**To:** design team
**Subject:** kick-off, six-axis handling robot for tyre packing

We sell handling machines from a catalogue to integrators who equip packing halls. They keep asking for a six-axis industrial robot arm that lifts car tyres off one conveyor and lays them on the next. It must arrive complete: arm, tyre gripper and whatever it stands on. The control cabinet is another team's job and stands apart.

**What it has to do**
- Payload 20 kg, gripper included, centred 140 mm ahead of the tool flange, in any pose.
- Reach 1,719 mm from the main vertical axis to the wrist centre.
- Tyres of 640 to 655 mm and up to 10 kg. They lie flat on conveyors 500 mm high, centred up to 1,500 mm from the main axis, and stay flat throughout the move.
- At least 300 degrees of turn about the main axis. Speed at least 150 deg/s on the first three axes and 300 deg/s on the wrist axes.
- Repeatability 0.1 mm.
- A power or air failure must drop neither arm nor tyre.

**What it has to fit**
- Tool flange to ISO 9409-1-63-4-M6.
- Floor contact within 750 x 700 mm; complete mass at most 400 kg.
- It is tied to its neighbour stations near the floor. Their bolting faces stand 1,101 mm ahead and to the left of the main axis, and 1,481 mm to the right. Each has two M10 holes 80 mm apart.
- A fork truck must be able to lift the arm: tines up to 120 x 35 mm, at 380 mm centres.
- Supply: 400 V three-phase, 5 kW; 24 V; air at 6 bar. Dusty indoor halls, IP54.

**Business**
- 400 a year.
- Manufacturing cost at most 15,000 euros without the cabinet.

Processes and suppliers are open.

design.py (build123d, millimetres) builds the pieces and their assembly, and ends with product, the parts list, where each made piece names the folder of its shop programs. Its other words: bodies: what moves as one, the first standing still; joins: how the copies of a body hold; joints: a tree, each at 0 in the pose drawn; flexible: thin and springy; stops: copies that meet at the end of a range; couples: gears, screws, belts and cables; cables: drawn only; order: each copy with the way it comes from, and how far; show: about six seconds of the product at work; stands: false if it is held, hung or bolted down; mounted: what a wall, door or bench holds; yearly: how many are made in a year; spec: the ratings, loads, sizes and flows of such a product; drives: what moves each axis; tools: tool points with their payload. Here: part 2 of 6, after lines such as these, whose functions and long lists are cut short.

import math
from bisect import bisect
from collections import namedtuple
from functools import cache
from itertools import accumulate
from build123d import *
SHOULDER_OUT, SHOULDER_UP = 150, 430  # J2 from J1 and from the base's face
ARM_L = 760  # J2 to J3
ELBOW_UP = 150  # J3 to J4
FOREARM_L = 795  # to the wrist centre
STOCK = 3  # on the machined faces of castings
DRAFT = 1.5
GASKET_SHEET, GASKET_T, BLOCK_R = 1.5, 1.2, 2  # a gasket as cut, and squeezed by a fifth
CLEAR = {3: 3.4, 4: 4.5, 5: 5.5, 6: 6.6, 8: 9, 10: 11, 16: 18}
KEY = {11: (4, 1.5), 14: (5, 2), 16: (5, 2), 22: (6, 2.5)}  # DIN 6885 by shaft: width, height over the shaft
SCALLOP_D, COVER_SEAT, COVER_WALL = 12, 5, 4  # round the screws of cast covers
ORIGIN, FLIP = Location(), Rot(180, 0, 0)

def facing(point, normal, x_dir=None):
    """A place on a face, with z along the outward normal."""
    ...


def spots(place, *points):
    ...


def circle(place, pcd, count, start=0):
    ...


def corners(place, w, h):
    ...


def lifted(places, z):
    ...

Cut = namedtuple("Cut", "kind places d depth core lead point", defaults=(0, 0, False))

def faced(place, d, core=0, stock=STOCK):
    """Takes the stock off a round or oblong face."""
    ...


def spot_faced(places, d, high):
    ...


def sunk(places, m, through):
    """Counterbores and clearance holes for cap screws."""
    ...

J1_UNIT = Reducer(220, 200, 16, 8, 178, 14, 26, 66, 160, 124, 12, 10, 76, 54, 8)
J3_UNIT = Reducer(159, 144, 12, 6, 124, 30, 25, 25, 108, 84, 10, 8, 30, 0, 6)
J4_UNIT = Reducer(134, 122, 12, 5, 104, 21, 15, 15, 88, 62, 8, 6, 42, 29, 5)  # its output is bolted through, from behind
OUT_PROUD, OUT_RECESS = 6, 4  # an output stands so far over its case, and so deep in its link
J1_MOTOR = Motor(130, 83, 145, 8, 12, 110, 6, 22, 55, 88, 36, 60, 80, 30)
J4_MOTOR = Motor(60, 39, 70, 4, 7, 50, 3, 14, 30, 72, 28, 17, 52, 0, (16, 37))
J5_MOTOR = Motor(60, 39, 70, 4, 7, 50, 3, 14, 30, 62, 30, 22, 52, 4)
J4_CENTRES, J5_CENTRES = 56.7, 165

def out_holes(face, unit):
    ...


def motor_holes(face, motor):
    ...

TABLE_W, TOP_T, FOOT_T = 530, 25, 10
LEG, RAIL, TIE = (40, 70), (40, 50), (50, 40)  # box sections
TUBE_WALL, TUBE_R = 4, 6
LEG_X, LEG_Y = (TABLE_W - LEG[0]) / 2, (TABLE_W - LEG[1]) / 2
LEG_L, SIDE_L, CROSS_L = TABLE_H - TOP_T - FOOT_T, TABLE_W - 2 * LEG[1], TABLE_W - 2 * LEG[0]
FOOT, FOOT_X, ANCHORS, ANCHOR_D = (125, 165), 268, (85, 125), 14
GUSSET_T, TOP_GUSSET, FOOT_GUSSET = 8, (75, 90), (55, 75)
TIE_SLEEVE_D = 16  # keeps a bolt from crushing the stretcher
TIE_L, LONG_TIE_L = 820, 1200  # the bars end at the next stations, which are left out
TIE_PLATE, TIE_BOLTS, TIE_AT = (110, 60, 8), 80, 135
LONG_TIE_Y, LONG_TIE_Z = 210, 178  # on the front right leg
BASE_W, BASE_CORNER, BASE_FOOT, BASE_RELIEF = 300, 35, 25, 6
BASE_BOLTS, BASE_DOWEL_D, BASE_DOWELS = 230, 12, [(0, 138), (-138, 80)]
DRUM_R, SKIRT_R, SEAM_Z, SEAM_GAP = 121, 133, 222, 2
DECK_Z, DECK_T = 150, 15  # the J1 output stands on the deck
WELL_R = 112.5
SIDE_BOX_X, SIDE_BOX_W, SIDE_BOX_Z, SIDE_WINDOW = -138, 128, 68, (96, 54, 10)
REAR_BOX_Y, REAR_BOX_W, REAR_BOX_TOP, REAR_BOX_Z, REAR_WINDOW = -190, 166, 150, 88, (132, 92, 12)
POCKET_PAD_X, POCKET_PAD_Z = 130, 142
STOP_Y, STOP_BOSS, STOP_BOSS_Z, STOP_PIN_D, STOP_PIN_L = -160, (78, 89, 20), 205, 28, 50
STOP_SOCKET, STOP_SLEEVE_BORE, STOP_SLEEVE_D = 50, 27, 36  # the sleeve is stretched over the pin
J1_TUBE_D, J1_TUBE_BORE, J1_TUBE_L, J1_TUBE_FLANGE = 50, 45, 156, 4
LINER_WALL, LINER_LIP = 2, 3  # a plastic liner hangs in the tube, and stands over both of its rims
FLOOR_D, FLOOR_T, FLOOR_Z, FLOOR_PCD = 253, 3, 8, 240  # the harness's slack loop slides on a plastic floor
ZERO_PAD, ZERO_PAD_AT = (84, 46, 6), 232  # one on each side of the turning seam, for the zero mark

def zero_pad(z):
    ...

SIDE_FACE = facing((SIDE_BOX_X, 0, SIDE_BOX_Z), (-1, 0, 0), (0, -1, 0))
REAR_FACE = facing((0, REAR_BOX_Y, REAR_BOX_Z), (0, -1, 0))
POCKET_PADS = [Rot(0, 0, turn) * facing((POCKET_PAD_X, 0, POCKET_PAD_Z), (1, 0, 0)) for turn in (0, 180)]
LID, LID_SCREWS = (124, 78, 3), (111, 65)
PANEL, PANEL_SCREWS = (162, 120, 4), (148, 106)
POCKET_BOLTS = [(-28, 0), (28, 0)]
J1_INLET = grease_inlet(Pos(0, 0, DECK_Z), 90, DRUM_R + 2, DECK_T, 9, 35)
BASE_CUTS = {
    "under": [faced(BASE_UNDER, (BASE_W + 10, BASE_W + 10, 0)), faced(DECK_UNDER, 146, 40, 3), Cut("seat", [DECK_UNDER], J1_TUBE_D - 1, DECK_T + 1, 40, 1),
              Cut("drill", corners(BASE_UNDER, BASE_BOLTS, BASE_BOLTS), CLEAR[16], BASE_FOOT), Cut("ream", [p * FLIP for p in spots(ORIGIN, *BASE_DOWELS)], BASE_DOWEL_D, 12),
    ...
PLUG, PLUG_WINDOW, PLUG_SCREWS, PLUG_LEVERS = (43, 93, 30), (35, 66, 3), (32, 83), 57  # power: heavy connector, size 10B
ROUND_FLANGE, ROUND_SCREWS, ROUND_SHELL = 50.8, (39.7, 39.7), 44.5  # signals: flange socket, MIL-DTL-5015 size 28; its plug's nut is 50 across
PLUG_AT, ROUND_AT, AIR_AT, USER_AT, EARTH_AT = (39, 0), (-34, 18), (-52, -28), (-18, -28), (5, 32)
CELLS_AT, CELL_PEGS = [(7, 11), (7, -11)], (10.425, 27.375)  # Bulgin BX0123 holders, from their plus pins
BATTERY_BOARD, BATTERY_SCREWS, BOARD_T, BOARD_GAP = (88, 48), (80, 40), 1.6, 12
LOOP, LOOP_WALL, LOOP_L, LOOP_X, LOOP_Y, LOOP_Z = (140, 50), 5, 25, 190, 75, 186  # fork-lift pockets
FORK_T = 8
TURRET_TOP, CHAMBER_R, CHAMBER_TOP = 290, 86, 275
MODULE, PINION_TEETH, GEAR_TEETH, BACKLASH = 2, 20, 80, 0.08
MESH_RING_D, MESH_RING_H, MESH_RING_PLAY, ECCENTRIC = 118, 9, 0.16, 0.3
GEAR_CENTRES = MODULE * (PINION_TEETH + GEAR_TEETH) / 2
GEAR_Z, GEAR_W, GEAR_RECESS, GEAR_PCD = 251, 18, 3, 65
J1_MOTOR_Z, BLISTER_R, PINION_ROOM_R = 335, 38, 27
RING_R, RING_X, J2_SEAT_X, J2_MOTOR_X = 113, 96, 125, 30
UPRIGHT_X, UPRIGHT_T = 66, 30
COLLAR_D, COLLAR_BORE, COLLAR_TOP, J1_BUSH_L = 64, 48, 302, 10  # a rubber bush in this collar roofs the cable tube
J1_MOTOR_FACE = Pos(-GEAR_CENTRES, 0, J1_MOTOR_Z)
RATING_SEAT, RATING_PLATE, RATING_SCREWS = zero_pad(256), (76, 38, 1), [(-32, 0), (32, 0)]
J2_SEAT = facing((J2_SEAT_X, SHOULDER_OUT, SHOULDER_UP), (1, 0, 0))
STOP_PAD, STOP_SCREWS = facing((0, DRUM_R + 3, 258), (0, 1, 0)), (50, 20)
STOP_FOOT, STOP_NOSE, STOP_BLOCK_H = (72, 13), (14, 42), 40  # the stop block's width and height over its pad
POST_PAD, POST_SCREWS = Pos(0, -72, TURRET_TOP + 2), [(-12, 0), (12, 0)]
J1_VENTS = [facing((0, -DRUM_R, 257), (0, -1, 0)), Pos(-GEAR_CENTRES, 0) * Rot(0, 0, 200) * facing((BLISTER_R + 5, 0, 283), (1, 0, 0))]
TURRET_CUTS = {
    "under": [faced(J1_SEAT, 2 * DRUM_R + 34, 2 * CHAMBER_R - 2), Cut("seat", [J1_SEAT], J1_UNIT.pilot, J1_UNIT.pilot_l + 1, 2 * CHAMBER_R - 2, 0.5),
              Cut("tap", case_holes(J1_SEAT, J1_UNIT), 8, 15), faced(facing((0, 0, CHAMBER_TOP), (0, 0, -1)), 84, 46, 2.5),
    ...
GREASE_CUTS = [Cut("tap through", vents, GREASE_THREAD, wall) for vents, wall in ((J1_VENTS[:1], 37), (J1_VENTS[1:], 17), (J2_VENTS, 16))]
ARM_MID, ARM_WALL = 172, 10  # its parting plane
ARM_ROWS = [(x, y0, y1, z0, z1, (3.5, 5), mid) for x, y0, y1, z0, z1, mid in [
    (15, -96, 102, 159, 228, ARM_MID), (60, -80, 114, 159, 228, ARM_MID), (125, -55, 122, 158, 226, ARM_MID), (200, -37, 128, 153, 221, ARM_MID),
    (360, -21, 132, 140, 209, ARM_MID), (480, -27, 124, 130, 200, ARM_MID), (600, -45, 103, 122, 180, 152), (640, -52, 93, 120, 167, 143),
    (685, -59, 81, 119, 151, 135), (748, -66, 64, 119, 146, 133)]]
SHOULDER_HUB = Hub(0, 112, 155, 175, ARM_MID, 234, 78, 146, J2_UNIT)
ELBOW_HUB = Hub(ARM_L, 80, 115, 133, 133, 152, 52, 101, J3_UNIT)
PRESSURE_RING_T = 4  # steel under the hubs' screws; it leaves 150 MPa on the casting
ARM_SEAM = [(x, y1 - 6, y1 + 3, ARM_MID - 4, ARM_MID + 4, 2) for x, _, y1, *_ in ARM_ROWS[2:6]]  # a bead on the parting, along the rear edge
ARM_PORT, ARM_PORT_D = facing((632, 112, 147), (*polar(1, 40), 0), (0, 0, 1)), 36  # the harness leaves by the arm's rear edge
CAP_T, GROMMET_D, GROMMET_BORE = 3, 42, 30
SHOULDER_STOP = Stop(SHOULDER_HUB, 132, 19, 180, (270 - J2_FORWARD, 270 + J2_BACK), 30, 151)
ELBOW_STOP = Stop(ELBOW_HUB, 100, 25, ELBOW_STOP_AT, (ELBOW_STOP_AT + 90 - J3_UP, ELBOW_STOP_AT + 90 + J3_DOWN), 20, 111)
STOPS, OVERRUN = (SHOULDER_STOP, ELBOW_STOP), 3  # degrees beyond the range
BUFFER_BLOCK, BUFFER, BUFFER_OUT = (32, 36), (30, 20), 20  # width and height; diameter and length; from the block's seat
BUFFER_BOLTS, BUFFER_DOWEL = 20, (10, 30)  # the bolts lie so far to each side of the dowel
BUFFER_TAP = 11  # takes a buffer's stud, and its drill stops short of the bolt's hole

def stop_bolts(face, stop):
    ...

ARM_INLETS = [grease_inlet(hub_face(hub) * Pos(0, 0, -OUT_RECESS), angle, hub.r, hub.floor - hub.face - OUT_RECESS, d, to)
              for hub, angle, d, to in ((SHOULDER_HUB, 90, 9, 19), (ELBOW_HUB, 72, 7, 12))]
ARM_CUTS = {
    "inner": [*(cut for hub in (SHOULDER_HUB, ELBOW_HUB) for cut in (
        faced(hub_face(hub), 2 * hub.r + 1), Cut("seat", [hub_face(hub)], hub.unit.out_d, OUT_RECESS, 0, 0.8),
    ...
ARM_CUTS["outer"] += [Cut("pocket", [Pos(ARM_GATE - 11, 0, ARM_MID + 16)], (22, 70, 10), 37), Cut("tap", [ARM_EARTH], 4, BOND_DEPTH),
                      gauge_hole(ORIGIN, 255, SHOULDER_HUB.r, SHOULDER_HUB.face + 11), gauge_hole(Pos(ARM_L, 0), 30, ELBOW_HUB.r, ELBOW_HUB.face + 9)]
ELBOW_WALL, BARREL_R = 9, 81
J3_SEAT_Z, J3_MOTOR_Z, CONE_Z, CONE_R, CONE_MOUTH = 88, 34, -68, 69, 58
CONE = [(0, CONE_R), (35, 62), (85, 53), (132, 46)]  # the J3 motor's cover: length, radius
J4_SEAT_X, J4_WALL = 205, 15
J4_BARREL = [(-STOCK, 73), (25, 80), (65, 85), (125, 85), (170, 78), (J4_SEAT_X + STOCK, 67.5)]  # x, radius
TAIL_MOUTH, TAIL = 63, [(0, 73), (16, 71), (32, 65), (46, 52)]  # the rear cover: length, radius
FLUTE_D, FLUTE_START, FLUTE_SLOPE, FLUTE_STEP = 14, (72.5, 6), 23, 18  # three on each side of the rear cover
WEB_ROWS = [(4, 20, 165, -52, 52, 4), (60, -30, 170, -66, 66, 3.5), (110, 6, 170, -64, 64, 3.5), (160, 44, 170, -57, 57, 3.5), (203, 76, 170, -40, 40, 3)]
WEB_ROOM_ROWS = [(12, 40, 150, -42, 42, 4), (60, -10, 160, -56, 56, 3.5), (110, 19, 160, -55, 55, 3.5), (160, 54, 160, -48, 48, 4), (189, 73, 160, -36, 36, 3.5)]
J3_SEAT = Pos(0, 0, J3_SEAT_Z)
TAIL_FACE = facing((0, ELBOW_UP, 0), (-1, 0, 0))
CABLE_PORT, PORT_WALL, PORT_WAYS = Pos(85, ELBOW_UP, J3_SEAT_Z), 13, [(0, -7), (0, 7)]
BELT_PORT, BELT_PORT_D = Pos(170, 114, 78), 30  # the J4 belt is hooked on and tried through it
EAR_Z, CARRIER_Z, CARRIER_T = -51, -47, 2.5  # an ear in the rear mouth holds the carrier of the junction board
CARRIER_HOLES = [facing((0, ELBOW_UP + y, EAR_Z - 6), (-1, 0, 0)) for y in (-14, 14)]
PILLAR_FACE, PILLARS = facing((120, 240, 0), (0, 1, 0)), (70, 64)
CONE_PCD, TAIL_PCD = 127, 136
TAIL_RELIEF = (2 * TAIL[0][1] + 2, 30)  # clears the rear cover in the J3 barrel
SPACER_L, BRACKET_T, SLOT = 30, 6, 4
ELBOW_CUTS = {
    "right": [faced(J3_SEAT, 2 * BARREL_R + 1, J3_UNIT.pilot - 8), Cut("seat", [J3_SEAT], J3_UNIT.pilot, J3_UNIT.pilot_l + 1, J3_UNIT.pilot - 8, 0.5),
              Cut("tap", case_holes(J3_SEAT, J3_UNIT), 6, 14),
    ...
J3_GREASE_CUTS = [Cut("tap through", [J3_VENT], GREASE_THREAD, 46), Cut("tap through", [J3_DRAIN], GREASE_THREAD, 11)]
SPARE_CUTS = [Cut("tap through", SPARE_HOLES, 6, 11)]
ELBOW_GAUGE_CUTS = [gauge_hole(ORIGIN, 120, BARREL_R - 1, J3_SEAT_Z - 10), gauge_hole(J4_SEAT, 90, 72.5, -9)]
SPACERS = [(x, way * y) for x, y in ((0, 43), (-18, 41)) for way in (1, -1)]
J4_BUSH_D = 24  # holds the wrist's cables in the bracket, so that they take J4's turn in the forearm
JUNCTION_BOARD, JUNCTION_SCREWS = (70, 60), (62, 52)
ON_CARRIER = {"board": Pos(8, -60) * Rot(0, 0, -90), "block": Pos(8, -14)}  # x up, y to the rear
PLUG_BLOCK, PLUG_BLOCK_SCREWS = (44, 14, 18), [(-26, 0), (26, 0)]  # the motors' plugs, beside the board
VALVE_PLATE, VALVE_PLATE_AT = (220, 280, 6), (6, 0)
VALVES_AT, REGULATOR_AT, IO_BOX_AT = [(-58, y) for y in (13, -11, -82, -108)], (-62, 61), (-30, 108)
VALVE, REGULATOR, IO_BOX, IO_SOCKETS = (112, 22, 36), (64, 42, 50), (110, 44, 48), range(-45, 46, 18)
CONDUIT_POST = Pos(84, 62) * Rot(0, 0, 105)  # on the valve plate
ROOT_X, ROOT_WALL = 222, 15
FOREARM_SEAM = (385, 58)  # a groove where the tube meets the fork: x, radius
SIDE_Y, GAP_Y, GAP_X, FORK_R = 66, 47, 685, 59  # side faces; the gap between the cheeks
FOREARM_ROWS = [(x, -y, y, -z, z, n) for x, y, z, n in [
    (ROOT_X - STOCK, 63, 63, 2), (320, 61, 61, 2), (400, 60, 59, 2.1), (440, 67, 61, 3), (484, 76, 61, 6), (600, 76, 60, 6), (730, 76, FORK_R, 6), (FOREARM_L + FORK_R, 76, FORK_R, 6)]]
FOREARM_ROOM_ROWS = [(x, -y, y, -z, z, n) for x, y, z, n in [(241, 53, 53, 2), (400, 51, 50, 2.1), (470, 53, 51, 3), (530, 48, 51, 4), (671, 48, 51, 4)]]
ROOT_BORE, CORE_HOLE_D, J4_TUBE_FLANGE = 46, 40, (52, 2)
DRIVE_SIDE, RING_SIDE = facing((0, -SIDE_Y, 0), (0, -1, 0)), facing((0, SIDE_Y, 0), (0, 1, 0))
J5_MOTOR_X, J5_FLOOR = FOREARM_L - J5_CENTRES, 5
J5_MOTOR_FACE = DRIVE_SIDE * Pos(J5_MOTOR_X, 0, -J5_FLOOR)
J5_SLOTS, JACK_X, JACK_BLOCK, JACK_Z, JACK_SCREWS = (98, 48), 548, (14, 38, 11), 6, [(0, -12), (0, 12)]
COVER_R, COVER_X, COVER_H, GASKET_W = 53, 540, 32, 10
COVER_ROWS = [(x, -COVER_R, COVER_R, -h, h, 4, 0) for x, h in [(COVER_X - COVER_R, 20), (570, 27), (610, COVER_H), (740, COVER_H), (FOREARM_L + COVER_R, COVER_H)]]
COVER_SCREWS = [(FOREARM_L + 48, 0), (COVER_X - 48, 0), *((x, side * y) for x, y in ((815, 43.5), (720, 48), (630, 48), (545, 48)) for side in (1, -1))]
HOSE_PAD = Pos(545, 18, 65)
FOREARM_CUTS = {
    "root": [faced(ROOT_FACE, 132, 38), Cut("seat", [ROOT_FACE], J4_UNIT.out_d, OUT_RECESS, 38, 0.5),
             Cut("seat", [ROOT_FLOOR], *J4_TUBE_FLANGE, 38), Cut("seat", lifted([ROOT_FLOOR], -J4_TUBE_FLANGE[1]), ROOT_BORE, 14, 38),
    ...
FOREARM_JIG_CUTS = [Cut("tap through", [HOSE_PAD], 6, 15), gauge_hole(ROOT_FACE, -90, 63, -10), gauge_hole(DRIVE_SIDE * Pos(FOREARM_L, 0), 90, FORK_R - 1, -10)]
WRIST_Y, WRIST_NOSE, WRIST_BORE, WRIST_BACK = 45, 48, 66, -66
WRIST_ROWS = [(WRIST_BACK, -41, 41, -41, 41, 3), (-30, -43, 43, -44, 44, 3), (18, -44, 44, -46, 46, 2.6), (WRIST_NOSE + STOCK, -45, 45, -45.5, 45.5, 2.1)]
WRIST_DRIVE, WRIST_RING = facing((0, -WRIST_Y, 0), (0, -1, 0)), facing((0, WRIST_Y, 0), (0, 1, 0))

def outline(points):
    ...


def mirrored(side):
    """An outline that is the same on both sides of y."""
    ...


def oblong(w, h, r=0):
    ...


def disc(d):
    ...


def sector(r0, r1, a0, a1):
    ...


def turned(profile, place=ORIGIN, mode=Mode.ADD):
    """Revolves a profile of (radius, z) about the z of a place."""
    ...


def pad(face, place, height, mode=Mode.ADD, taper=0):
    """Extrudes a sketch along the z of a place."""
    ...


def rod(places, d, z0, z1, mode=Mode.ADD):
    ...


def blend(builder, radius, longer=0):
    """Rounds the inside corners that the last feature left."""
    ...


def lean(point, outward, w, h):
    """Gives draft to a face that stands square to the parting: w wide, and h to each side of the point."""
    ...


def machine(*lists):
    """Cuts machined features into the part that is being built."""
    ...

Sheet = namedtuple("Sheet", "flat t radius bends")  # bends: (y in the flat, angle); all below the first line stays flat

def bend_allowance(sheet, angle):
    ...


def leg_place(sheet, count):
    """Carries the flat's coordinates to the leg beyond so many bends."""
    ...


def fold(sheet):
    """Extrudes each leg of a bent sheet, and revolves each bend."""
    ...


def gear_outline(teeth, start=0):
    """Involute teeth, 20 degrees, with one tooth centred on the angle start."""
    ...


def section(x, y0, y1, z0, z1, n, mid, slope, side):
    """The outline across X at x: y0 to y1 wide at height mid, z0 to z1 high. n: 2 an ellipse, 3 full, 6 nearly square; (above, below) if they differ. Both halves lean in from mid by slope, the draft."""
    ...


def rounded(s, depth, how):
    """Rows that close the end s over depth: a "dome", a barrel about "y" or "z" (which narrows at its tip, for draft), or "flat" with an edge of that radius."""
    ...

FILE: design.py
def even(rows):
    """Rows at even steps, on curves that pass through the given ones and never overshoot them: a loft through uneven sections bulges."""
    flat = [(*r[:5], *(r[5] if isinstance(r[5], tuple) else (r[5], r[5])), r[6]) for r in rows]
    steps = [math.hypot(b[0] - a[0], max(abs(v - u) for u, v in zip(a[1:5], b[1:5]))) for a, b in zip(flat, flat[1:])]
    rates = [[(v - u) / h for u, v in zip(a, b)] for a, b, h in zip(flat, flat[1:], steps)]
    slopes = [rates[0], *([2 * p * q / (p + q) if p * q > 0 else 0 for p, q in zip(a, b)] for a, b in zip(rates, rates[1:])), rates[-1]]
    out, count = [], min(max(round(sum(steps) / 15), 20), 40)
    for i in range(count):
        s, k = i * sum(steps) / (count - 1), 0
        while k < len(steps) - 1 and s > steps[k]:
            s, k = s - steps[k], k + 1
        t, h = s / steps[k], steps[k]
        r = [(1 + 2 * t) * (1 - t) ** 2 * a + t * (1 - t) ** 2 * h * p + t * t * (3 - 2 * t) * b + t * t * (t - 1) * h * q for a, b, p, q in zip(flat[k], flat[k + 1], slopes[k], slopes[k + 1])]
        out.append((*r[:5], (r[5], r[6]), r[7]))
    return out


def laid(rows, wall, start, end, past):
    rows = [(*r[:5], r[5] if len(r) > 5 else 2.5, r[6] if len(r) > 6 else (r[3] + r[4]) / 2) for r in rows]
    if wall:
        slope = lambda k, i: (rows[min(k + 1, len(rows) - 1)][i] - rows[max(k - 1, 0)][i]) / (rows[min(k + 1, len(rows) - 1)][0] - rows[max(k - 1, 0)][0])
        rows = [(r[0], *(r[i] + wall * math.hypot(1, slope(k, i)) * (1 if i % 2 else -1) for i in range(1, 5)), *r[5:]) for k, r in enumerate(rows)]
    for way, how in ((1, start), (-1, end)):
        first, rest = (rows[0], rows[1:]) if way > 0 else (rows[-1], rows[-2::-1])
        first = (first[0] + way * (wall if how else -past * bool(wall)), *first[1:])
        rows = ((rounded(first, way * max(how[0] - wall, 1), how[1]) if how else [first]) + rest)[::way]
    return even(rows)


def body(rows, wall=0.0, start=None, end=None, side=0, past=1.0, draft=1.5, at=Plane.XY):
    """A smooth solid along X through rows (x, y0, y1, z0, z1, n, mid); n and mid may be left off; mid = z0 (a flat bottom) is for solid bodies with square or dome ends only.
    start, end: (depth, "dome", "y", "z" or "flat") closes that end inside the first or last x, round or with an edge radius, and the next row lies further in than depth; None cuts it square and leaves it open.
    With wall: the room inside, which runs past an open end. side: 1 or -1 gives only what lies above or below mid; a room then reaches 1 past it, so that a half shell is the one less the other. at: where X, Y and Z lie."""
    rows = [(*r[:6], r[6] - side * bool(wall)) for r in laid(rows, wall, start, end, past)]
    near = [(rows[max(k - 1, 0)], rows[min(k + 1, len(rows) - 1)]) for k in range(len(rows))]
    steep = [min(math.hypot(1, max(abs(b[1] - a[1]), abs(b[2] - a[2])) / (b[0] - a[0])), 4) for a, b in near]
    return Solid.make_loft([at * section(*r, math.tan(math.radians(draft)) * s, side) for r, s in zip(rows, steep)])


# ---------------------------------------------------------------- table
def box_tube(size, length, cuts=(), wall=TUBE_WALL):
    with BuildPart() as tube:
        pad(oblong(*size, TUBE_R), ORIGIN, length)
        pad(oblong(size[0] - 2 * wall, size[1] - 2 * wall, TUBE_R - wall), ORIGIN, length, Mode.SUBTRACT)
        machine(cuts)
    return tube.part


def plate(sketch, t, cuts=()):
    with BuildPart() as sheet:
        pad(sketch, ORIGIN, t)
        machine(cuts)
    return sheet.part


def pierced(face, *holes):
    """A sketch less its holes: (diameter or sketch, places) each."""
    return face.cut(*((shape if isinstance(shape, Face) else disc(shape)).moved(place) for shape, places in holes for place in places)).faces()[0]


TOP_CUTS = [Cut("tap through", corners(Pos(0, 0, TOP_T), BASE_BOLTS, BASE_BOLTS), 16, TOP_T), Cut("ream", spots(Pos(0, 0, TOP_T), *BASE_DOWELS), BASE_DOWEL_D, TOP_T)]


def tie_holes(z, y=0):
    return [Cut("drill", spots(facing((LEG[0] / 2, y, z), (1, 0, 0)), (0, -TIE_BOLTS / 2), (0, TIE_BOLTS / 2)), TIE_SLEEVE_D, LEG[0])]


def make_table_top():
    return plate(oblong(TABLE_W, TABLE_W, TUBE_R), TOP_T, TOP_CUTS)


def make_table_leg():
    return box_tube(LEG, LEG_L)


TIE_LEG_CUTS = tie_holes(LONG_TIE_Z - FOOT_T, LONG_TIE_Y - LEG_Y)


def make_tie_leg():
    return box_tube(LEG, LEG_L, TIE_LEG_CUTS)


def make_side_rail():
    return box_tube(RAIL, SIDE_L)


def make_cross_rail():
    return box_tube(RAIL, CROSS_L)


def make_right_stretcher():
    return box_tube(LEG, SIDE_L)


def make_left_stretcher():
    return box_tube(LEG, SIDE_L, tie_holes(SIDE_L / 2 + TIE_AT))


def make_front_stretcher():
    return box_tube(LEG, CROSS_L, tie_holes(CROSS_L / 2 + TIE_AT))


def make_tie_sleeve():
    return plate(pierced(disc(TIE_SLEEVE_D), (CLEAR[10], [ORIGIN])), LEG[0])


def make_foot_plate():
    return plate(pierced(oblong(*FOOT, 12), (ANCHOR_D, corners(ORIGIN, *ANCHORS))), FOOT_T)


def gusset(w, h):
    return plate(outline([(0, 0), (w, 0), (w, 8), (8, h), (0, h)]), GUSSET_T)


def make_top_gusset():
    return gusset(*TOP_GUSSET)


def make_foot_gusset():
    return gusset(*FOOT_GUSSET)


def make_tie_bar():
    return box_tube(TIE, TIE_L)


def make_long_tie_bar():
    return box_tube(TIE, LONG_TIE_L)


def make_tie_plate():
    return plate(pierced(oblong(*TIE_PLATE[:2], 6), (CLEAR[10], spots(ORIGIN, (-TIE_BOLTS / 2, 0), (TIE_BOLTS / 2, 0))), (10, [ORIGIN])), TIE_PLATE[2])


# ---------------------------------------------------------------- base
@cache
def base_outside():
    with BuildPart() as base:
        pad(oblong(BASE_W, BASE_W, BASE_CORNER), Pos(0, 0, BASE_RELIEF), BASE_FOOT - BASE_RELIEF, taper=DRAFT)
        fillet(base.edges().group_by(Axis.Z)[-1], 3)
        for place in corners(Pos(0, 0, BASE_RELIEF), BASE_BOLTS, BASE_BOLTS):  # it stands on four feet and a ring
            pad(disc(2 * BASE_CORNER - 1), place, -BASE_RELIEF - STOCK, taper=DRAFT)
        for place in spots(Pos(0, 0, BASE_RELIEF), *BASE_DOWELS):
            pad(disc(22), place, -BASE_RELIEF - STOCK, taper=DRAFT)
        turned([(0, -STOCK), (SKIRT_R - 0.3, -STOCK), (SKIRT_R, BASE_RELIEF), (SKIRT_R - 1, BASE_FOOT - 1), (DRUM_R + 1.5, 150), (DRUM_R, SEAM_Z - SEAM_GAP + STOCK), (0, SEAM_Z - SEAM_GAP + STOCK)])
        for bolt, side in ((45, -1), (45, 1), (135, -1), (135, 1), (225, -1), (315, 1)):  # ribs beside the bolts
            rib = Rot(0, 0, bolt + 9.5 * side)
            loft([oblong(58, 12, 3).moved(rib * Pos(139, 0, BASE_FOOT - 2)), oblong(11, 7, 3).moved(rib * Pos(115.5, 0, 146))])
            blend(base, 3)
        side_box = outline([(SIDE_BOX_X - STOCK, BASE_FOOT - 2), (-60, BASE_FOOT - 2), (-60, 146), (-100, 140), (SIDE_BOX_X - STOCK, 110, -6)])
        pad(side_box, Rot(90, 0, 0) * Pos(0, 0, -SIDE_BOX_W / 2), SIDE_BOX_W)
        blend(base, 5)
        rear_box = outline([(-REAR_BOX_W / 2, BASE_RELIEF), (REAR_BOX_W / 2, BASE_RELIEF), (REAR_BOX_W / 2 - 3, REAR_BOX_TOP + 2, -10), (3 - REAR_BOX_W / 2, REAR_BOX_TOP + 2, -10)])
        pad(rear_box, facing((0, -60, 0), (0, -1, 0)), -60 - REAR_BOX_Y + STOCK)
        for side in (1, -1):  # the last two ribs lean on the connector box
            loft([oblong(16, 70, 3).moved(Pos(side * (REAR_BOX_W / 2 + 3), -112, BASE_FOOT - 2)), oblong(9, 12, 3).moved(Pos(side * (REAR_BOX_W / 2 - 3), -84, 138))])
        pad(oblong(*STOP_BOSS), Pos(0, STOP_Y + 15, REAR_BOX_TOP), STOP_BOSS_Z + 2 - REAR_BOX_TOP, taper=DRAFT)
        for place in POCKET_PADS:
            pad(oblong(84, 36, 8), place, -21)
        pad(oblong(*ZERO_PAD), zero_pad(190), -14)
    return base.part


@cache
def base_inside():
    with BuildPart() as room:
        ceiling, floor = DECK_Z - DECK_T - 3, DECK_Z + OUT_RECESS + STOCK
        turned([(0, -20), (114, -20), (114, 20), (105, ceiling, -12), (21, ceiling), (21, floor), (WELL_R - 2, floor, -6), (WELL_R, 190), (WELL_R, 245), (0, 245)])
        pad(oblong(*SIDE_WINDOW), SIDE_FACE * Pos(0, 0, 22), -80)
        pad(oblong(*REAR_WINDOW), REAR_FACE * Pos(0, 0, 25), -150)
    return room.part


def casting(outside, inside, cuts, *more):
    with BuildPart() as piece:
        add(outside)
        add(inside, mode=Mode.SUBTRACT)
        machine(*cuts.values(), *more)
    return piece.part


def make_base():
    return casting(base_outside(), base_inside(), BASE_CUTS, J1_INLET)


def make_base_floor():
    return plate(pierced(disc(FLOOR_D), (CLEAR[4], circle(ORIGIN, FLOOR_PCD, 4, 45))), FLOOR_T)


PANEL_CUTS = [Cut("tap through", corners(Pos(*PLUG_AT, PANEL[2]), *PLUG_SCREWS) + [Pos(*EARTH_AT, PANEL[2])], 4, PANEL[2]),
              Cut("tap through", corners(Pos(*ROUND_AT, PANEL[2]), *ROUND_SCREWS), 3, PANEL[2]),
              Cut("tap through", [Pos(*AIR_AT, PANEL[2])], (14, 1.5), PANEL[2]), Cut("tap through", [Pos(*USER_AT, PANEL[2])], (20, 1.5), PANEL[2])]


def make_connector_plate():
    holes = (CLEAR[5], corners(ORIGIN, *PANEL_SCREWS)), (oblong(*PLUG_WINDOW), [Pos(*PLUG_AT)]), (ROUND_SHELL + 0.5, [Pos(*ROUND_AT)])
    return plate(pierced(oblong(*PANEL[:2], 8), *holes), PANEL[2], PANEL_CUTS)


def make_connector_gasket():
    return plate(pierced(oblong(*PANEL[:2], 8), (CLEAR[5], corners(ORIGIN, *PANEL_SCREWS)), (oblong(REAR_WINDOW[0] + 2, REAR_WINDOW[1] + 4, 6), [ORIGIN])), GASKET_SHEET)


def make_battery_lid():
    return plate(pierced(oblong(*LID[:2], 6), (CLEAR[5], corners(ORIGIN, *LID_SCREWS)), (CLEAR[3], corners(ORIGIN, *BATTERY_SCREWS))), LID[2])


def make_battery_gasket():
    return plate(pierced(oblong(*LID[:2], 6), (CLEAR[5], corners(ORIGIN, *LID_SCREWS)), (oblong(*SIDE_WINDOW), [ORIGIN])), GASKET_SHEET)


def board(size, screws, pegs=()):
    return plate(pierced(oblong(*size, 4), (3.2, corners(ORIGIN, *screws) + spots(ORIGIN, *pegs))), BOARD_T)


def make_battery_board():
    return board(BATTERY_BOARD, BATTERY_SCREWS, [(x - peg, y) for x, y in CELLS_AT for peg in CELL_PEGS])


def fork_bracket_sheet():
    """The leg on the base lies flat, with its bolts on y = 0; the shelf folds out beyond it."""
    sheet = Sheet(None, FORK_T, 1.5 * FORK_T, [])
    start = LOOP_Z - POCKET_PAD_Z - FORK_T - sheet.radius
    beyond = start + bend_allowance(sheet, 90)
    end, half = beyond + LOOP_X + LOOP[0] / 2 - POCKET_PAD_X - FORK_T - sheet.radius, LOOP_Y + LOOP_L / 2 + 5
    flat = outline([(-half, -20, -8), (half, -20, -8), (half, end, -8), (-half, end, -8)])
    holes = (CLEAR[10], spots(ORIGIN, *POCKET_BOLTS)), (oblong(100, 54, 12), [Pos(0, end - 48)])
    return sheet._replace(flat=pierced(flat, *holes), bends=[((start + beyond) / 2, 90)])


def bent(sheet, cuts=()):
    with BuildPart() as piece:
        fold(sheet)
        machine(cuts)
    return piece.part


def make_fork_bracket():
    return bent(fork_bracket_sheet())


def make_fork_loop():
    return box_tube(LOOP, LOOP_L, wall=LOOP_WALL)


STOP_PIN_R = STOP_PIN_D / 2 + 0.015
STOP_PIN = [(0, -STOP_SOCKET), (STOP_PIN_R, -STOP_SOCKET, 1), (STOP_PIN_R, STOP_PIN_L, 2), (0, STOP_PIN_L)]
STOP_PIN_CUTS = [Cut("tap", [Pos(0, 0, STOP_PIN_L)], 10, 15)]  # for a puller


def lathe_piece(profile, *cuts):
    with BuildPart() as piece:
        turned(profile)
        machine(*cuts)
    return piece.part


def make_stop_pin():
    return lathe_piece(STOP_PIN, STOP_PIN_CUTS)


J1_TUBE_TOP = J1_TUBE_L - J1_TUBE_FLANGE
J1_TUBE = [(J1_TUBE_BORE / 2, -J1_TUBE_FLANGE, 1), (27, -J1_TUBE_FLANGE, 0.5), (27, 0), (J1_TUBE_D / 2 + 0.04, 0), (J1_TUBE_D / 2 + 0.04, DECK_T), (J1_TUBE_D / 2 - 0.03, DECK_T + 1),
           (J1_TUBE_D / 2 - 0.03, J1_TUBE_TOP - 3), (J1_TUBE_D / 2 - 1, J1_TUBE_TOP), (J1_TUBE_BORE / 2, J1_TUBE_TOP, 0.3)]
LINER_R, LINER_END = J1_TUBE_BORE / 2, -J1_TUBE_L - LINER_LIP
J1_LINER = [(LINER_R - LINER_WALL, LINER_END, 1), (LINER_R - 0.1, LINER_END, 0.3), (LINER_R - 0.1, -21), (LINER_R + 0.05, -20), (LINER_R + 0.05, 0), (J1_TUBE_D / 2 - 1, 0),
            (J1_TUBE_D / 2 - 1, LINER_LIP, 0.3), (LINER_R, LINER_LIP), (LINER_R - LINER_WALL, -LINER_LIP)]


def make_j1_cable_tube():
    return lathe_piece(J1_TUBE)


def make_j1_tube_liner():
    return lathe_piece(J1_LINER)


# ---------------------------------------------------------------- turret
def stop_lugs(stop, grown=0):
    """The two lugs of a stop, seen along its axis. Each has a flank where the buffer's face arrives, and a sloping back. grown: for draft."""
    flank, root, tip = BUFFER[1] - grown, stop.hub.r - 24, stop.r + BUFFER[0] / 2 + 2 + grown
    back = BUFFER[1] + stop.lug_t + grown
    points = [(root, flank, 0), (tip, flank, -2 - grown), (tip, back - 8, -6), (root, back + 8, 0)]
    return [outline([(x, way * y, r) for x, y, r in points[::way]]).moved(Rot(0, 0, end + way * (stop.half + OVERRUN))) for way, end in zip((-1, 1), stop.swing)]

@cache
def turret_outside():
    with BuildPart() as turret:
        turned([(0, SEAM_Z - STOCK), (DRUM_R - 1, SEAM_Z - STOCK), (DRUM_R + 0.5, TURRET_TOP, -8), (0, TURRET_TOP)])
        tower = Pos(-GEAR_CENTRES, 0, 0)
        turned([(0, 238), (BLISTER_R - 1, 238, -10), (BLISTER_R, 300, -10), (58, J1_MOTOR_Z - 15), (0, J1_MOTOR_Z - 15)], tower)
        blend(turret, 5)
        pad(oblong(J1_MOTOR.frame + 2, J1_MOTOR.frame + 2, 22), J1_MOTOR_FACE * Pos(0, 0, -16), 16 + STOCK)
        blend(turret, 5)
        back, ring = J2_MOTOR_X - J2_SEAT_X - STOCK, RING_X - J2_SEAT_X
        turned([(0, back), (87, back), (100.5, ring, -4), (RING_R, ring, -4), (RING_R, STOCK), (0, STOCK)], J2_SEAT)
        upright = outline([(-71, 280), (55, 280), (55, 246), (92, 246, -20), (222, 362), (SHOULDER_OUT, SHOULDER_UP), (95, 505), (22, 452, -60), (-71, 358, -45)])
        wall = pad(upright, facing((UPRIGHT_X, 0, 0), (1, 0, 0)), UPRIGHT_T + 1, Mode.PRIVATE)
        add(wall.fillet(5, wall.edges().filter_by(Plane.YZ)))
        fillet([edge for edge in turret.edges(Select.NEW).filter_by(Axis.Y) if edge.length > 100], 5)
        pad(outline([(-25, 284), (70, 284), (70, 362), (44, 362)]), facing((0, 104, 0), (0, -1, 0)), 20)  # cross rib
        for lug in stop_lugs(SHOULDER_STOP):
            pad(lug, J2_SEAT * Pos(0, 0, ring + 4), SHOULDER_STOP.lug_top - J2_SEAT_X - ring - 4)
        rod([J2_SEAT], 2 * RING_R + 5, STOCK, 40, Mode.SUBTRACT)  # room for the reducer's case
        rod([ORIGIN], COLLAR_D, TURRET_TOP, COLLAR_TOP)
        pad(oblong(STOP_FOOT[0] + 8, STOP_BLOCK_H + 2, 4), STOP_PAD, -16)
        pad(oblong(50, 36, 8), POST_PAD * Pos(0, 0, STOCK), -10)
        pad(oblong(*ZERO_PAD), RATING_SEAT, -14)
        pad(disc(18), J1_VENTS[1], -10, taper=-8)
    return turret.part


@cache
def turret_inside():
    with BuildPart() as room:
        turned([(0, SEAM_Z - 25), (CHAMBER_R, SEAM_Z - 25), (CHAMBER_R, CHAMBER_TOP - 2.5, -3), (COLLAR_BORE / 2, CHAMBER_TOP - 2.5),
                (COLLAR_BORE / 2, COLLAR_TOP + 10), (0, COLLAR_TOP + 10)])
        turned([(0, GEAR_Z - 5), (PINION_ROOM_R, GEAR_Z - 5, -3), (PINION_ROOM_R, 304), (46, J1_MOTOR_Z - 10), (46, J1_MOTOR_Z + 20), (0, J1_MOTOR_Z + 20)], Pos(-GEAR_CENTRES, 0, 0))
        back = J2_MOTOR_X - J2_SEAT_X
        turned([(0, back - 20), (50, back - 20), (50, back + 23), (81, back + 23, -6), (82, -47), (CHAMBER_R, -47), (CHAMBER_R, 25), (0, 25)], J2_SEAT)
    return room.part


def make_turret():
    return casting(turret_outside(), turret_inside(), TURRET_CUTS, GREASE_CUTS)


MESH_RING_R, MESH_RING_TOP = (MESH_RING_D - MESH_RING_PLAY) / 2, MESH_RING_H - 0.2
MESH_RING = [(J1_MOTOR.pilot / 2 - 1, 0), (MESH_RING_R, 0, 0.5), (MESH_RING_R, MESH_RING_TOP, 0.3), (J1_MOTOR.pilot / 2 - 1, MESH_RING_TOP)]
MESH_RING_BORE = [Cut("seat", [Pos(0, -ECCENTRIC, MESH_RING_TOP)], J1_MOTOR.pilot, MESH_RING_H, J1_MOTOR.pilot - 2, 0.5)]
MESH_RING_HOLE = [Cut("drill", [facing((0, MESH_RING_D / 2, MESH_RING_H / 2), (0, 1, 0))], 3, 5)]  # for a pin spanner; it marks the thick side


def make_eccentric_ring():
    return lathe_piece(MESH_RING, MESH_RING_BORE, MESH_RING_HOLE)


def make_rating_plate():
    return plate(pierced(oblong(*RATING_PLATE[:2], 3), (CLEAR[3], spots(ORIGIN, *RATING_SCREWS))), RATING_PLATE[2])


GEAR_TIP_R, PINION_TIP_R = (MODULE * (teeth + 2) / 2 for teeth in (GEAR_TEETH, PINION_TEETH))
CENTRE_GEAR = [(J1_UNIT.in_d / 2, 0, 0.5), (GEAR_TIP_R, 0), (GEAR_TIP_R, GEAR_W), (J1_UNIT.bore / 2, GEAR_W, 0.5), (J1_UNIT.bore / 2, GEAR_RECESS), (J1_UNIT.in_d / 2, GEAR_RECESS)]
GEAR_HOLES = circle(Pos(0, 0, GEAR_W), GEAR_PCD, 6)
GEAR_CUTS = [Cut("drill", GEAR_HOLES, CLEAR[4], GEAR_W - GEAR_RECESS)]


def make_centre_gear():
    with BuildPart() as gear:
        turned(CENTRE_GEAR)
        pad(gear_outline(GEAR_TEETH), ORIGIN, GEAR_W, Mode.INTERSECT)
        machine(GEAR_CUTS)
    return gear.part


PINION_Z, PINION_W, PINION_HUB_R = GEAR_Z - 2, GEAR_W + 4, 17.3
PINION_L, PINION_FLOOR = J1_MOTOR_Z - 20 - PINION_Z, J1_MOTOR_Z - J1_MOTOR.shaft_l - PINION_Z
PINION = [(5.5, 0), (PINION_TIP_R, 0), (PINION_TIP_R, PINION_W), (PINION_HUB_R, PINION_W), (PINION_HUB_R, PINION_L, 1), (J1_MOTOR.shaft / 2, PINION_L, 0.5),
          (J1_MOTOR.shaft / 2, PINION_FLOOR), (3.3, PINION_FLOOR), (3.3, 7), (5.5, 7)]
KEYWAY_L = PINION_L - PINION_FLOOR - 4
PINION_CUTS = [Cut("drill", [facing((PINION_HUB_R, 0, PINION_L - KEYWAY_L), (1, 0, 0))], 7, PINION_HUB_R - 8)]  # the slotting tool runs out into this hole


def keyway(shaft, place, length):
    width, high = KEY[shaft]
    pad(oblong(shaft / 2 + high + 0.3, width).moved(Pos((shaft / 2 + high + 0.3) / 2, 0)), place, length, Mode.SUBTRACT)


def make_pinion():
    with BuildPart() as pinion:
        pad(gear_outline(PINION_TEETH), ORIGIN, PINION_W)
        rod([ORIGIN], 2 * PINION_HUB_R + 0.2, PINION_W, PINION_L)
        turned(PINION, mode=Mode.INTERSECT)
        keyway(J1_MOTOR.shaft, Pos(0, 0, PINION_L), -KEYWAY_L)
        machine(PINION_CUTS)
    return pinion.part


def block(size, *cuts, r=BLOCK_R):
    with BuildPart() as piece:
        pad(oblong(*size[:2], r), ORIGIN, size[2])
        machine(*cuts)
    return piece.part


STOP_BLOCK_FACE = facing((0, STOP_FOOT[1], STOP_BLOCK_H / 2), (0, 1, 0))
STOP_BLOCK_CUTS = sunk(corners(STOP_BLOCK_FACE, *STOP_SCREWS), 8, STOP_FOOT[1])


def stop_block_outline():
    (w, foot), (nose, high) = STOP_FOOT, STOP_NOSE
    return mirrored([(w / 2, 0), (w / 2, foot, 3), (nose / 2, foot, -10), (nose / 2, high, -2)])


def make_stop_block():
    return plate(stop_block_outline(), STOP_BLOCK_H, STOP_BLOCK_CUTS)


POST_T, POST_W, POST_BENDS, POST_L = 6, 46, [(29, 90), (187, -40)], 248
POST_CLIP = (-14, 226)


def harness_post_sheet():
    flat = outline([(-POST_W / 2, -14, -5), (POST_W / 2, -14, -5), (POST_W / 2, POST_L, -5), (-POST_W / 2, POST_L, -5)])
    return Sheet(pierced(flat, (CLEAR[6], spots(ORIGIN, *POST_SCREWS))), POST_T, POST_T, POST_BENDS)


def post_clip_place():
    return leg_place(harness_post_sheet(), 2) * Pos(*POST_CLIP, POST_T)


def harness_post_cuts():
    return [Cut("tap through", [post_clip_place()], 6, POST_T)]


def make_harness_post():
    return bent(harness_post_sheet(), harness_post_cuts())


# ---------------------------------------------------------------- lower arm
@cache
def arm_outside():
    with BuildPart() as arm:
        add(body(ARM_ROWS))
        for hub in (SHOULDER_HUB, ELBOW_HUB):
            low, high = hub.face - STOCK, hub.top + STOCK
            turned([(0, low), (hub.r - 0.025 * (hub.mid - low), low), (hub.r, hub.mid), (hub.r - 0.025 * (high - hub.mid), high, -9), (0, high)], Pos(hub.x, 0, 0))
            if hub is SHOULDER_HUB:
                blend(arm, 6)
        add(body(ARM_SEAM, start=(12, "dome"), end=(12, "dome")))
        for stop in STOPS:  # the buffer block's seat, with draft to both sides
            hub, out, half = stop.hub, stop.r + BUFFER_BLOCK[0] / 2 + 2, stop.half + 1
            loft([sector(hub.r - 8, out - back, stop.at - half + back / 2, stop.at + half - back / 2).moved(Pos(hub.x, 0, z))
                  for z, back in ((hub.face - STOCK, 0.6), (hub.mid, 0), (hub.mid + 12, 0.6))], ruled=True)
        rod([ARM_PORT], ARM_PORT_D + 12, -55, 0)
        rod([Pos(ARM_L, 0, 0)], 2 * ELBOW_HUB.mouth, ELBOW_HUB.floor + 2, ARM_MID, Mode.SUBTRACT)
    return arm.part


@cache
def arm_inside():
    with BuildPart() as room:
        add(body(ARM_ROWS[1:-2], ARM_WALL))
        hub = SHOULDER_HUB
        rod([ORIGIN], hub.unit.out_d + 6, hub.face, hub.floor + 3, Mode.SUBTRACT)
        floor, lip, r = hub.floor + 2, hub.top - 11, hub.r - 11
        turned([(0, floor), (r, floor, -8), (r, lip, -8), (hub.mouth, lip), (hub.mouth, hub.top + 30), (0, hub.top + 30)])
        rod([ARM_PORT], ARM_PORT_D, -75, 30)
    return room.part


def make_lower_arm():
    return casting(arm_outside(), arm_inside(), ARM_CUTS, *ARM_INLETS)


def hub_cap(hub, *holes):
    return plate(pierced(disc(2 * hub.mouth + 28), (CLEAR[4], circle(ORIGIN, 2 * hub.mouth + 14, 6, 30)), *holes), CAP_T)


def make_shoulder_cap():
    return hub_cap(SHOULDER_HUB, (GROMMET_D, [ORIGIN]))


def make_elbow_cap():
    return hub_cap(ELBOW_HUB)


def pressure_ring(hub):
    unit = hub.unit
    return plate(pierced(disc(hub.spot - 1), (2 * unit.out_pcd - hub.spot - 5, [ORIGIN]), (CLEAR[unit.out_m], out_holes(ORIGIN, unit))), PRESSURE_RING_T)


def make_j2_pressure_ring():
    return pressure_ring(SHOULDER_HUB)


def make_j3_pressure_ring():
    return pressure_ring(ELBOW_HUB)


def buffer_block_outline(stop):
    return sector(stop.r - BUFFER_BLOCK[0] / 2, stop.r + BUFFER_BLOCK[0] / 2, -stop.half, stop.half)


def buffer_ends(stop):
    return [Rot(0, 0, way * stop.half) * facing((stop.r, 0, BUFFER_OUT), (0, way, 0)) for way in (1, -1)]


def buffer_block_cuts(stop):
    top, high = Pos(0, 0, BUFFER_BLOCK[1]), BUFFER_BLOCK[1]
    return {"top": [*sunk(stop_bolts(top, stop), 10, high), Cut("ream", [top * Pos(stop.r, 0)], BUFFER_DOWEL[0], high)], "ends": [Cut("tap", buffer_ends(stop), 8, BUFFER_TAP)]}


def buffer_block(stop):
    return plate(buffer_block_outline(stop), BUFFER_BLOCK[1], sum(buffer_block_cuts(stop).values(), []))


def make_buffer_block():
    return buffer_block(SHOULDER_STOP)


def make_elbow_buffer_block():
    return buffer_block(ELBOW_STOP)


# ---------------------------------------------------------------- elbow
def smooth_barrel(curve, place, mode=Mode.ADD):
    """Revolves a spline of (z, radius), closed to the axis."""
    points = [(r, 0, z) for z, r in curve]
    ends = [points[-1], (0, 0, curve[-1][0]), (0, 0, curve[0][0]), points[0]]
    revolve(Face(Wire([Edge.make_spline(points), *(Edge.make_line(a, b) for a, b in zip(ends, ends[1:]))])).moved(place), Axis(place), mode=mode)


J4_AXIS = facing((0, ELBOW_UP, 0), (1, 0, 0))


@cache
def elbow_outside():
    with BuildPart() as elbow:
        smooth_barrel(J4_BARREL, J4_AXIS)
        add(body(WEB_ROWS))
        blend(elbow, 5)
        lean((0.2 - STOCK, ELBOW_UP, 0), (-1, 0, 0), 152, 76)
        turned([(0, CONE_Z - STOCK), (CONE_R - 0.3, CONE_Z - STOCK), (BARREL_R, 0), (J3_UNIT.od / 2, J3_SEAT_Z + STOCK), (0, J3_SEAT_Z + STOCK)])
        blend(elbow, 2, longer=60)
        for lug in stop_lugs(ELBOW_STOP, (ELBOW_HUB.face - BUFFER_OUT) * math.tan(math.radians(DRAFT))):
            pad(lug, ORIGIN, ELBOW_STOP.lug_top, taper=DRAFT)
        pad(disc(2 * BARREL_R + 3), J3_SEAT * Pos(0, 0, STOCK), 30, Mode.SUBTRACT, -DRAFT)  # room for the reducer's case
        pad(disc(58), CABLE_PORT * Pos(0, 0, STOCK), -22, taper=-3)
        blend(elbow, 4)
        pad(disc(BELT_PORT_D + 12), BELT_PORT, -36, taper=-3)
        for way in (1, -1):
            pad(oblong(22, PILLARS[1] + 22, 10), PILLAR_FACE * Pos(way * PILLARS[0] / 2, 0, STOCK), -30)
            blend(elbow, 3)
        lean((J4_SEAT_X + STOCK - 0.2, ELBOW_UP, 0), (1, 0, 0), 140, 70)
        lean((PILLAR_FACE * Pos(0, 0, STOCK)).position, (0, 1, 0), 110, 46)
    return elbow.part


@cache
def elbow_inside():
    mouth = disc(2 * TAIL_MOUTH) & oblong(200, 200).moved(Pos(0, EAR_Z + 100))
    with BuildPart() as room:
        smooth_barrel([(13, 68), (65, 85 - ELBOW_WALL), (125, 85 - ELBOW_WALL), (165, 70.5), (J4_SEAT_X - J4_WALL, 63)], J4_AXIS)
        add(body(WEB_ROOM_ROWS))
        rod([ORIGIN], 2 * BARREL_R, J3_MOTOR_Z - 2, J3_SEAT_Z, Mode.SUBTRACT)  # the J3 motor's wall
        turned([(0, CONE_Z - 25), (CONE_MOUTH, CONE_Z - 25), (CONE_MOUTH, CONE_Z + 14), (63, CONE_Z + 22), (BARREL_R - ELBOW_WALL, 0), (70, J3_MOTOR_Z - 2, -5), (36, J3_MOTOR_Z - 2),
                (36, J3_SEAT_Z - J3_UNIT.pilot_l - STOCK), (J3_UNIT.pilot / 2 - STOCK, J3_SEAT_Z - J3_UNIT.pilot_l - STOCK), (J3_UNIT.pilot / 2 - STOCK, J3_SEAT_Z + 25), (0, J3_SEAT_Z + 25)])
        rod([TAIL_FACE], TAIL_RELIEF[0] + 14, -7, 50, Mode.SUBTRACT)  # the wall under the relief
        rod([J4_AXIS], J4_UNIT.pilot - 2 * STOCK, 20, J4_SEAT_X + 30)
        pad(mouth.faces()[0], J4_AXIS * Pos(0, 0, -30), 50)
        rod([CABLE_PORT], 36, -30, 20)
        rod([BELT_PORT], BELT_PORT_D, -45, 20)
    return room.part


def make_elbow_housing():
    return casting(elbow_outside(), elbow_inside(), ELBOW_CUTS, J3_GREASE_CUTS, SPARE_CUTS, ELBOW_GAUGE_CUTS)


def cover_cuts(rim, holes, high):
    return {"rim": [rim, Cut("drill", [hole * FLIP for hole in holes], CLEAR[4], COVER_SEAT)], "outside": [spot_faced(lifted(holes, COVER_SEAT), SCALLOP_D, high)]}


CONE_CUTS = cover_cuts(faced(FLIP, 2 * CONE_R + 6, 100), circle(ORIGIN, CONE_PCD, 4, 45), 68)
TAIL_CUTS = cover_cuts(faced(FLIP, 2 * TAIL[0][1] + 6, 104), circle(ORIGIN, TAIL_PCD, 4, 45), 34)


@cache
def cone_outside():
    with BuildPart() as cone:
        smooth_barrel([(-STOCK, CONE_R + 0.4), *CONE[1:]], ORIGIN)
        fillet(cone.edges().sort_by(Axis.Z)[-1], 4)
    return cone.part


@cache
def cone_inside():
    with BuildPart() as room:
        smooth_barrel([(-STOCK, CONE_R - COVER_WALL), *((z, r - COVER_WALL) for z, r in CONE[1:-1]), (CONE[-1][0] - COVER_WALL, CONE[-1][1] - COVER_WALL)], ORIGIN)
        fillet(room.edges().sort_by(Axis.Z)[-1], 3)
        rod(circle(ORIGIN, CONE_PCD, 4, 45), SCALLOP_D + 7, -STOCK, 100, Mode.SUBTRACT)
        rod([ORIGIN], 2 * CONE_R - 30, -30, 1)
    return room.part


def make_motor_cone():
    return casting(cone_outside(), cone_inside(), CONE_CUTS)


FLUTES = [Rot(0, 0, side + k * FLUTE_STEP) * Pos(FLUTE_START[0], 0, FLUTE_START[1]) * Rot(0, -FLUTE_SLOPE, 0) * Pos(FLUTE_D / 2, 0) for side in (90, 270) for k in (-1, 0, 1)]


@cache
def tail_outside():
    with BuildPart() as tail:
        turned([(0, -STOCK), (TAIL[0][1], -STOCK), *((r, z, -14) for z, r in TAIL[1:-1]), (*TAIL[-1][::-1], -8), (0, TAIL[-1][0])])
        rod(FLUTES, FLUTE_D, -5, 50, Mode.SUBTRACT)
    return tail.part


@cache
def tail_inside():
    with BuildPart() as room:
        wall = COVER_WALL + 0.5
        turned([(0, -STOCK), (TAIL[0][1] - wall, -STOCK), *((r - wall, z - 1.5, -10) for z, r in TAIL[1:-1]), (TAIL[-1][1] - 2, TAIL[-1][0] - wall, -5), (0, TAIL[-1][0] - wall)])
        rod(FLUTES, FLUTE_D + 2 * wall, -15, 50, Mode.SUBTRACT)
        rod(circle(ORIGIN, TAIL_PCD, 4, 45), SCALLOP_D + 8, -STOCK, 50, Mode.SUBTRACT)
        rod([ORIGIN], 2 * TAIL[0][1] - 32, -30, 1)
    return room.part


def make_rear_cover():
    return casting(tail_outside(), tail_inside(), TAIL_CUTS)


CARRIER_CUTS = [Cut("tap through", spots(ON_CARRIER["block"] * Pos(0, 0, CARRIER_T), *PLUG_BLOCK_SCREWS), 3, CARRIER_T)]


def carrier_sheet():
    """The shelf lies flat, and y = 0 is the housing's rear face; the foot folds down onto the ear."""
    sheet = Sheet(None, CARRIER_T, CARRIER_T, [])
    start = -sheet.radius
    beyond = start + bend_allowance(sheet, 90)
    bolts = [(hole.position.Y - ELBOW_UP, beyond + CARRIER_Z - sheet.radius - hole.position.Z) for hole in CARRIER_HOLES]
    end = bolts[0][1] + 6
    flat = outline([(22, end, -5), (-22, end, -5), (-22, -6), (-25, -6), (-25, -98, -5), (41, -98, -5), (41, -6), (22, -6)])
    holes = (CLEAR[4], spots(ORIGIN, *bolts)), (CLEAR[3], corners(ON_CARRIER["board"], *JUNCTION_SCREWS))
    return sheet._replace(flat=pierced(flat, *holes), bends=[((start + beyond) / 2, -90)])


def make_board_carrier():
    return bent(carrier_sheet(), CARRIER_CUTS)


def make_junction_board():
    return board(JUNCTION_BOARD, JUNCTION_SCREWS)


def bracket_cuts(motor, slots):
    top = Pos(0, 0, BRACKET_T)
    return [Cut("seat", [top], motor.pilot, BRACKET_T + 0.4, 0, 0.3), Cut("tap through", motor_holes(top, motor), motor.m, BRACKET_T),
            Cut("pocket", spots(top, *slots), (CLEAR[4] + SLOT, CLEAR[4], CLEAR[4] / 2), BRACKET_T + 0.4)]


J4_BRACKET_TOP = J4_CENTRES + 17
J4_BRACKET_SIDE = [(-30, 30, -9), (18, 30, -10), (30, 48, -6), (J4_CENTRES + 8, 48, -6), (J4_BRACKET_TOP, 20, -6)]
J4_BRACKET = J4_BRACKET_SIDE + [(x, -y, r) for x, y, r in J4_BRACKET_SIDE[::-1]]
J4_BRACKET_CUTS = bracket_cuts(J4_MOTOR, [(J4_CENTRES + x, y) for x, y in SPACERS]) + [Cut("seat", [Pos(J4_CENTRES, 0, BRACKET_T)], J4_BUSH_D, BRACKET_T + 0.4, 0, 0.3)]


def make_j4_bracket():
    return plate(outline(J4_BRACKET), BRACKET_T, J4_BRACKET_CUTS)


J4_TUBE = [(11, 0, 0.8), (J4_TUBE_FLANGE[0] / 2 - 0.1, 0), (J4_TUBE_FLANGE[0] / 2 - 0.1, J4_TUBE_FLANGE[1]), (13.5, J4_TUBE_FLANGE[1]), (13.5, 65, 0.5), (11, 65, 0.8)]


def make_j4_cable_tube():
    return lathe_piece(J4_TUBE)


def unit_screws(place, size):
    """Two screws from below hold each pneumatic unit."""
    return spots(place, (-size[0] / 4, 0), (size[0] / 4, 0))


PLATE_UNITS = [*((at, VALVE) for at in VALVES_AT), (REGULATOR_AT, REGULATOR), (IO_BOX_AT, IO_BOX)]


VALVE_PLATE_CUTS = [Cut("tap through", [CONDUIT_POST * Pos(0, 0, VALVE_PLATE[2])], 6, VALVE_PLATE[2])]


def make_valve_plate():
    holes = (CLEAR[6], corners(ORIGIN, *PILLARS)), (CLEAR[4], [p for at, size in PLATE_UNITS for p in unit_screws(Pos(*at), size)])
    return plate(pierced(oblong(*VALVE_PLATE[:2], 6).moved(Pos(*VALVE_PLATE_AT)), *holes), VALVE_PLATE[2], VALVE_PLATE_CUTS)


# ---------------------------------------------------------------- forearm
@cache
def forearm_outside():
    with BuildPart() as forearm:
        add(body(FOREARM_ROWS, end=(FORK_R, "y")))
        Box(2000, 2 * (SIDE_Y + STOCK), 200, mode=Mode.INTERSECT)
        gap = oblong(300, 2 * GAP_Y, 4).moved(Pos(GAP_X + 150, 0))
        for way in (1, -1):
            loft([gap, oblong(304, 2 * GAP_Y + 4, 6).moved(Pos(GAP_X + 150, 0, way * 76))], mode=Mode.SUBTRACT)
        pad(disc(22), HOSE_PAD, -12, taper=-8)
        x, r = FOREARM_SEAM
        turned([(r, x), (r + 6, x - 7), (r + 6, x + 7)], facing((0, 0, 0), (1, 0, 0)), Mode.SUBTRACT)
        lean((ROOT_X - STOCK, 0, 0), (-1, 0, 0), 140, 66)
        for way in (1, -1):
            lean((650, way * (SIDE_Y + STOCK), 0), (0, way, 0), 440, 64)
    return forearm.part


@cache
def forearm_inside():
    with BuildPart() as room:
        add(body(FOREARM_ROOM_ROWS))
        rod([facing((0, 0, 0), (1, 0, 0))], CORE_HOLE_D, ROOT_X - 30, GAP_X + 30)
        pad(oblong(76, 64, 6), J5_MOTOR_FACE * Pos(-2, 0, 35), -60)
        pad(oblong(118, 70, 16), RING_SIDE * Pos(606, 0, 25), -50)
        rod([DRIVE_SIDE * Pos(FOREARM_L, 0)], 58, -SIDE_Y, 25)
        rod([RING_SIDE * Pos(FOREARM_L, 0)], 66, -SIDE_Y, 25)
        rod([facing((0, 0, 0), (1, 0, 0))], 30, GAP_X, FOREARM_L)  # the core's bridge across the gap
    return room.part


def make_forearm():
    return casting(forearm_outside(), forearm_inside(), FOREARM_CUTS, FOREARM_JIG_CUTS)


COVER_ENDS = dict(start=(COVER_R, "z"), end=(COVER_R, "z"), side=1, at=Plane.XY.offset(-STOCK))
COVER_BLANK = [(*row[:3], row[3] - STOCK, row[4] + STOCK, *row[5:]) for row in COVER_ROWS]
SIDE_COVER_CUTS = cover_cuts(faced(Pos((COVER_X + FOREARM_L) / 2, 0) * FLIP, (FOREARM_L - COVER_X + 2 * COVER_R + 10, 2 * COVER_R + 10, 0)), spots(ORIGIN, *COVER_SCREWS), COVER_H - COVER_SEAT)


@cache
def side_cover_outside():
    return body(COVER_BLANK, **COVER_ENDS)


@cache
def side_cover_inside():
    with BuildPart() as room:
        add(body(COVER_BLANK, COVER_WALL, **COVER_ENDS))
        rod(spots(ORIGIN, *COVER_SCREWS), SCALLOP_D + 7, -10, 40, Mode.SUBTRACT)
    return room.part


def make_side_cover():
    return casting(side_cover_outside(), side_cover_inside(), SIDE_COVER_CUTS)


def make_side_gasket():
    ring = [oblong(FOREARM_L - COVER_X + 2 * r, 2 * r, r).moved(Pos((COVER_X + FOREARM_L) / 2, 0)) for r in (COVER_R, COVER_R - GASKET_W)]
    return plate(pierced(ring[0], (ring[1], [ORIGIN]), (CLEAR[4], spots(ORIGIN, *COVER_SCREWS))), GASKET_SHEET)


J5_BRACKET, J5_LUG = (116, 68, 8), (12, 20, J5_FLOOR + JACK_Z + 5)
J5_LUG_X = (J5_LUG[0] - J5_BRACKET[0]) / 2
J5_BRACKET_CUTS = bracket_cuts(J5_MOTOR, [tuple(p.position)[:2] for p in corners(ORIGIN, *J5_SLOTS)])
J5_LUG_CUTS = [Cut("tap through", [facing((-J5_BRACKET[0] / 2, 0, J5_FLOOR + JACK_Z), (-1, 0, 0))], 4, J5_LUG[0])]

def make_j5_bracket():
    with BuildPart() as bracket:
        pad(oblong(*J5_BRACKET), ORIGIN, BRACKET_T)
        pad(oblong(*J5_LUG[:2], BLOCK_R), Pos(J5_LUG_X, 0), J5_LUG[2])
        machine(J5_BRACKET_CUTS, J5_LUG_CUTS)
    return bracket.part


JACK_CUTS = sunk(spots(Pos(0, 0, JACK_BLOCK[2]), *JACK_SCREWS), 4, JACK_BLOCK[2])
JACK_HOLE = [Cut("drill", [facing((-JACK_BLOCK[0] / 2, 0, JACK_Z), (-1, 0, 0))], CLEAR[4], JACK_BLOCK[0])]


def make_jack_block():
    return block(JACK_BLOCK, JACK_CUTS, JACK_HOLE)


# ---------------------------------------------------------------- wrist
@cache
def wrist_outside():
    with BuildPart() as wrist:
        add(body(WRIST_ROWS, start=(16, "flat")))
        rod([WRIST_DRIVE], 72, -2 * WRIST_Y - STOCK, STOCK)
        lean((WRIST_BACK + 0.3, 0, 0), (-1, 0, 0), 90, 45)
        lean((WRIST_NOSE + STOCK, 0, 0), (1, 0, 0), 100, 48)
        for way in (1, -1):
            lean((0, way * (WRIST_Y + STOCK), 0), (0, way, 0), 80, 40)
    return wrist.part
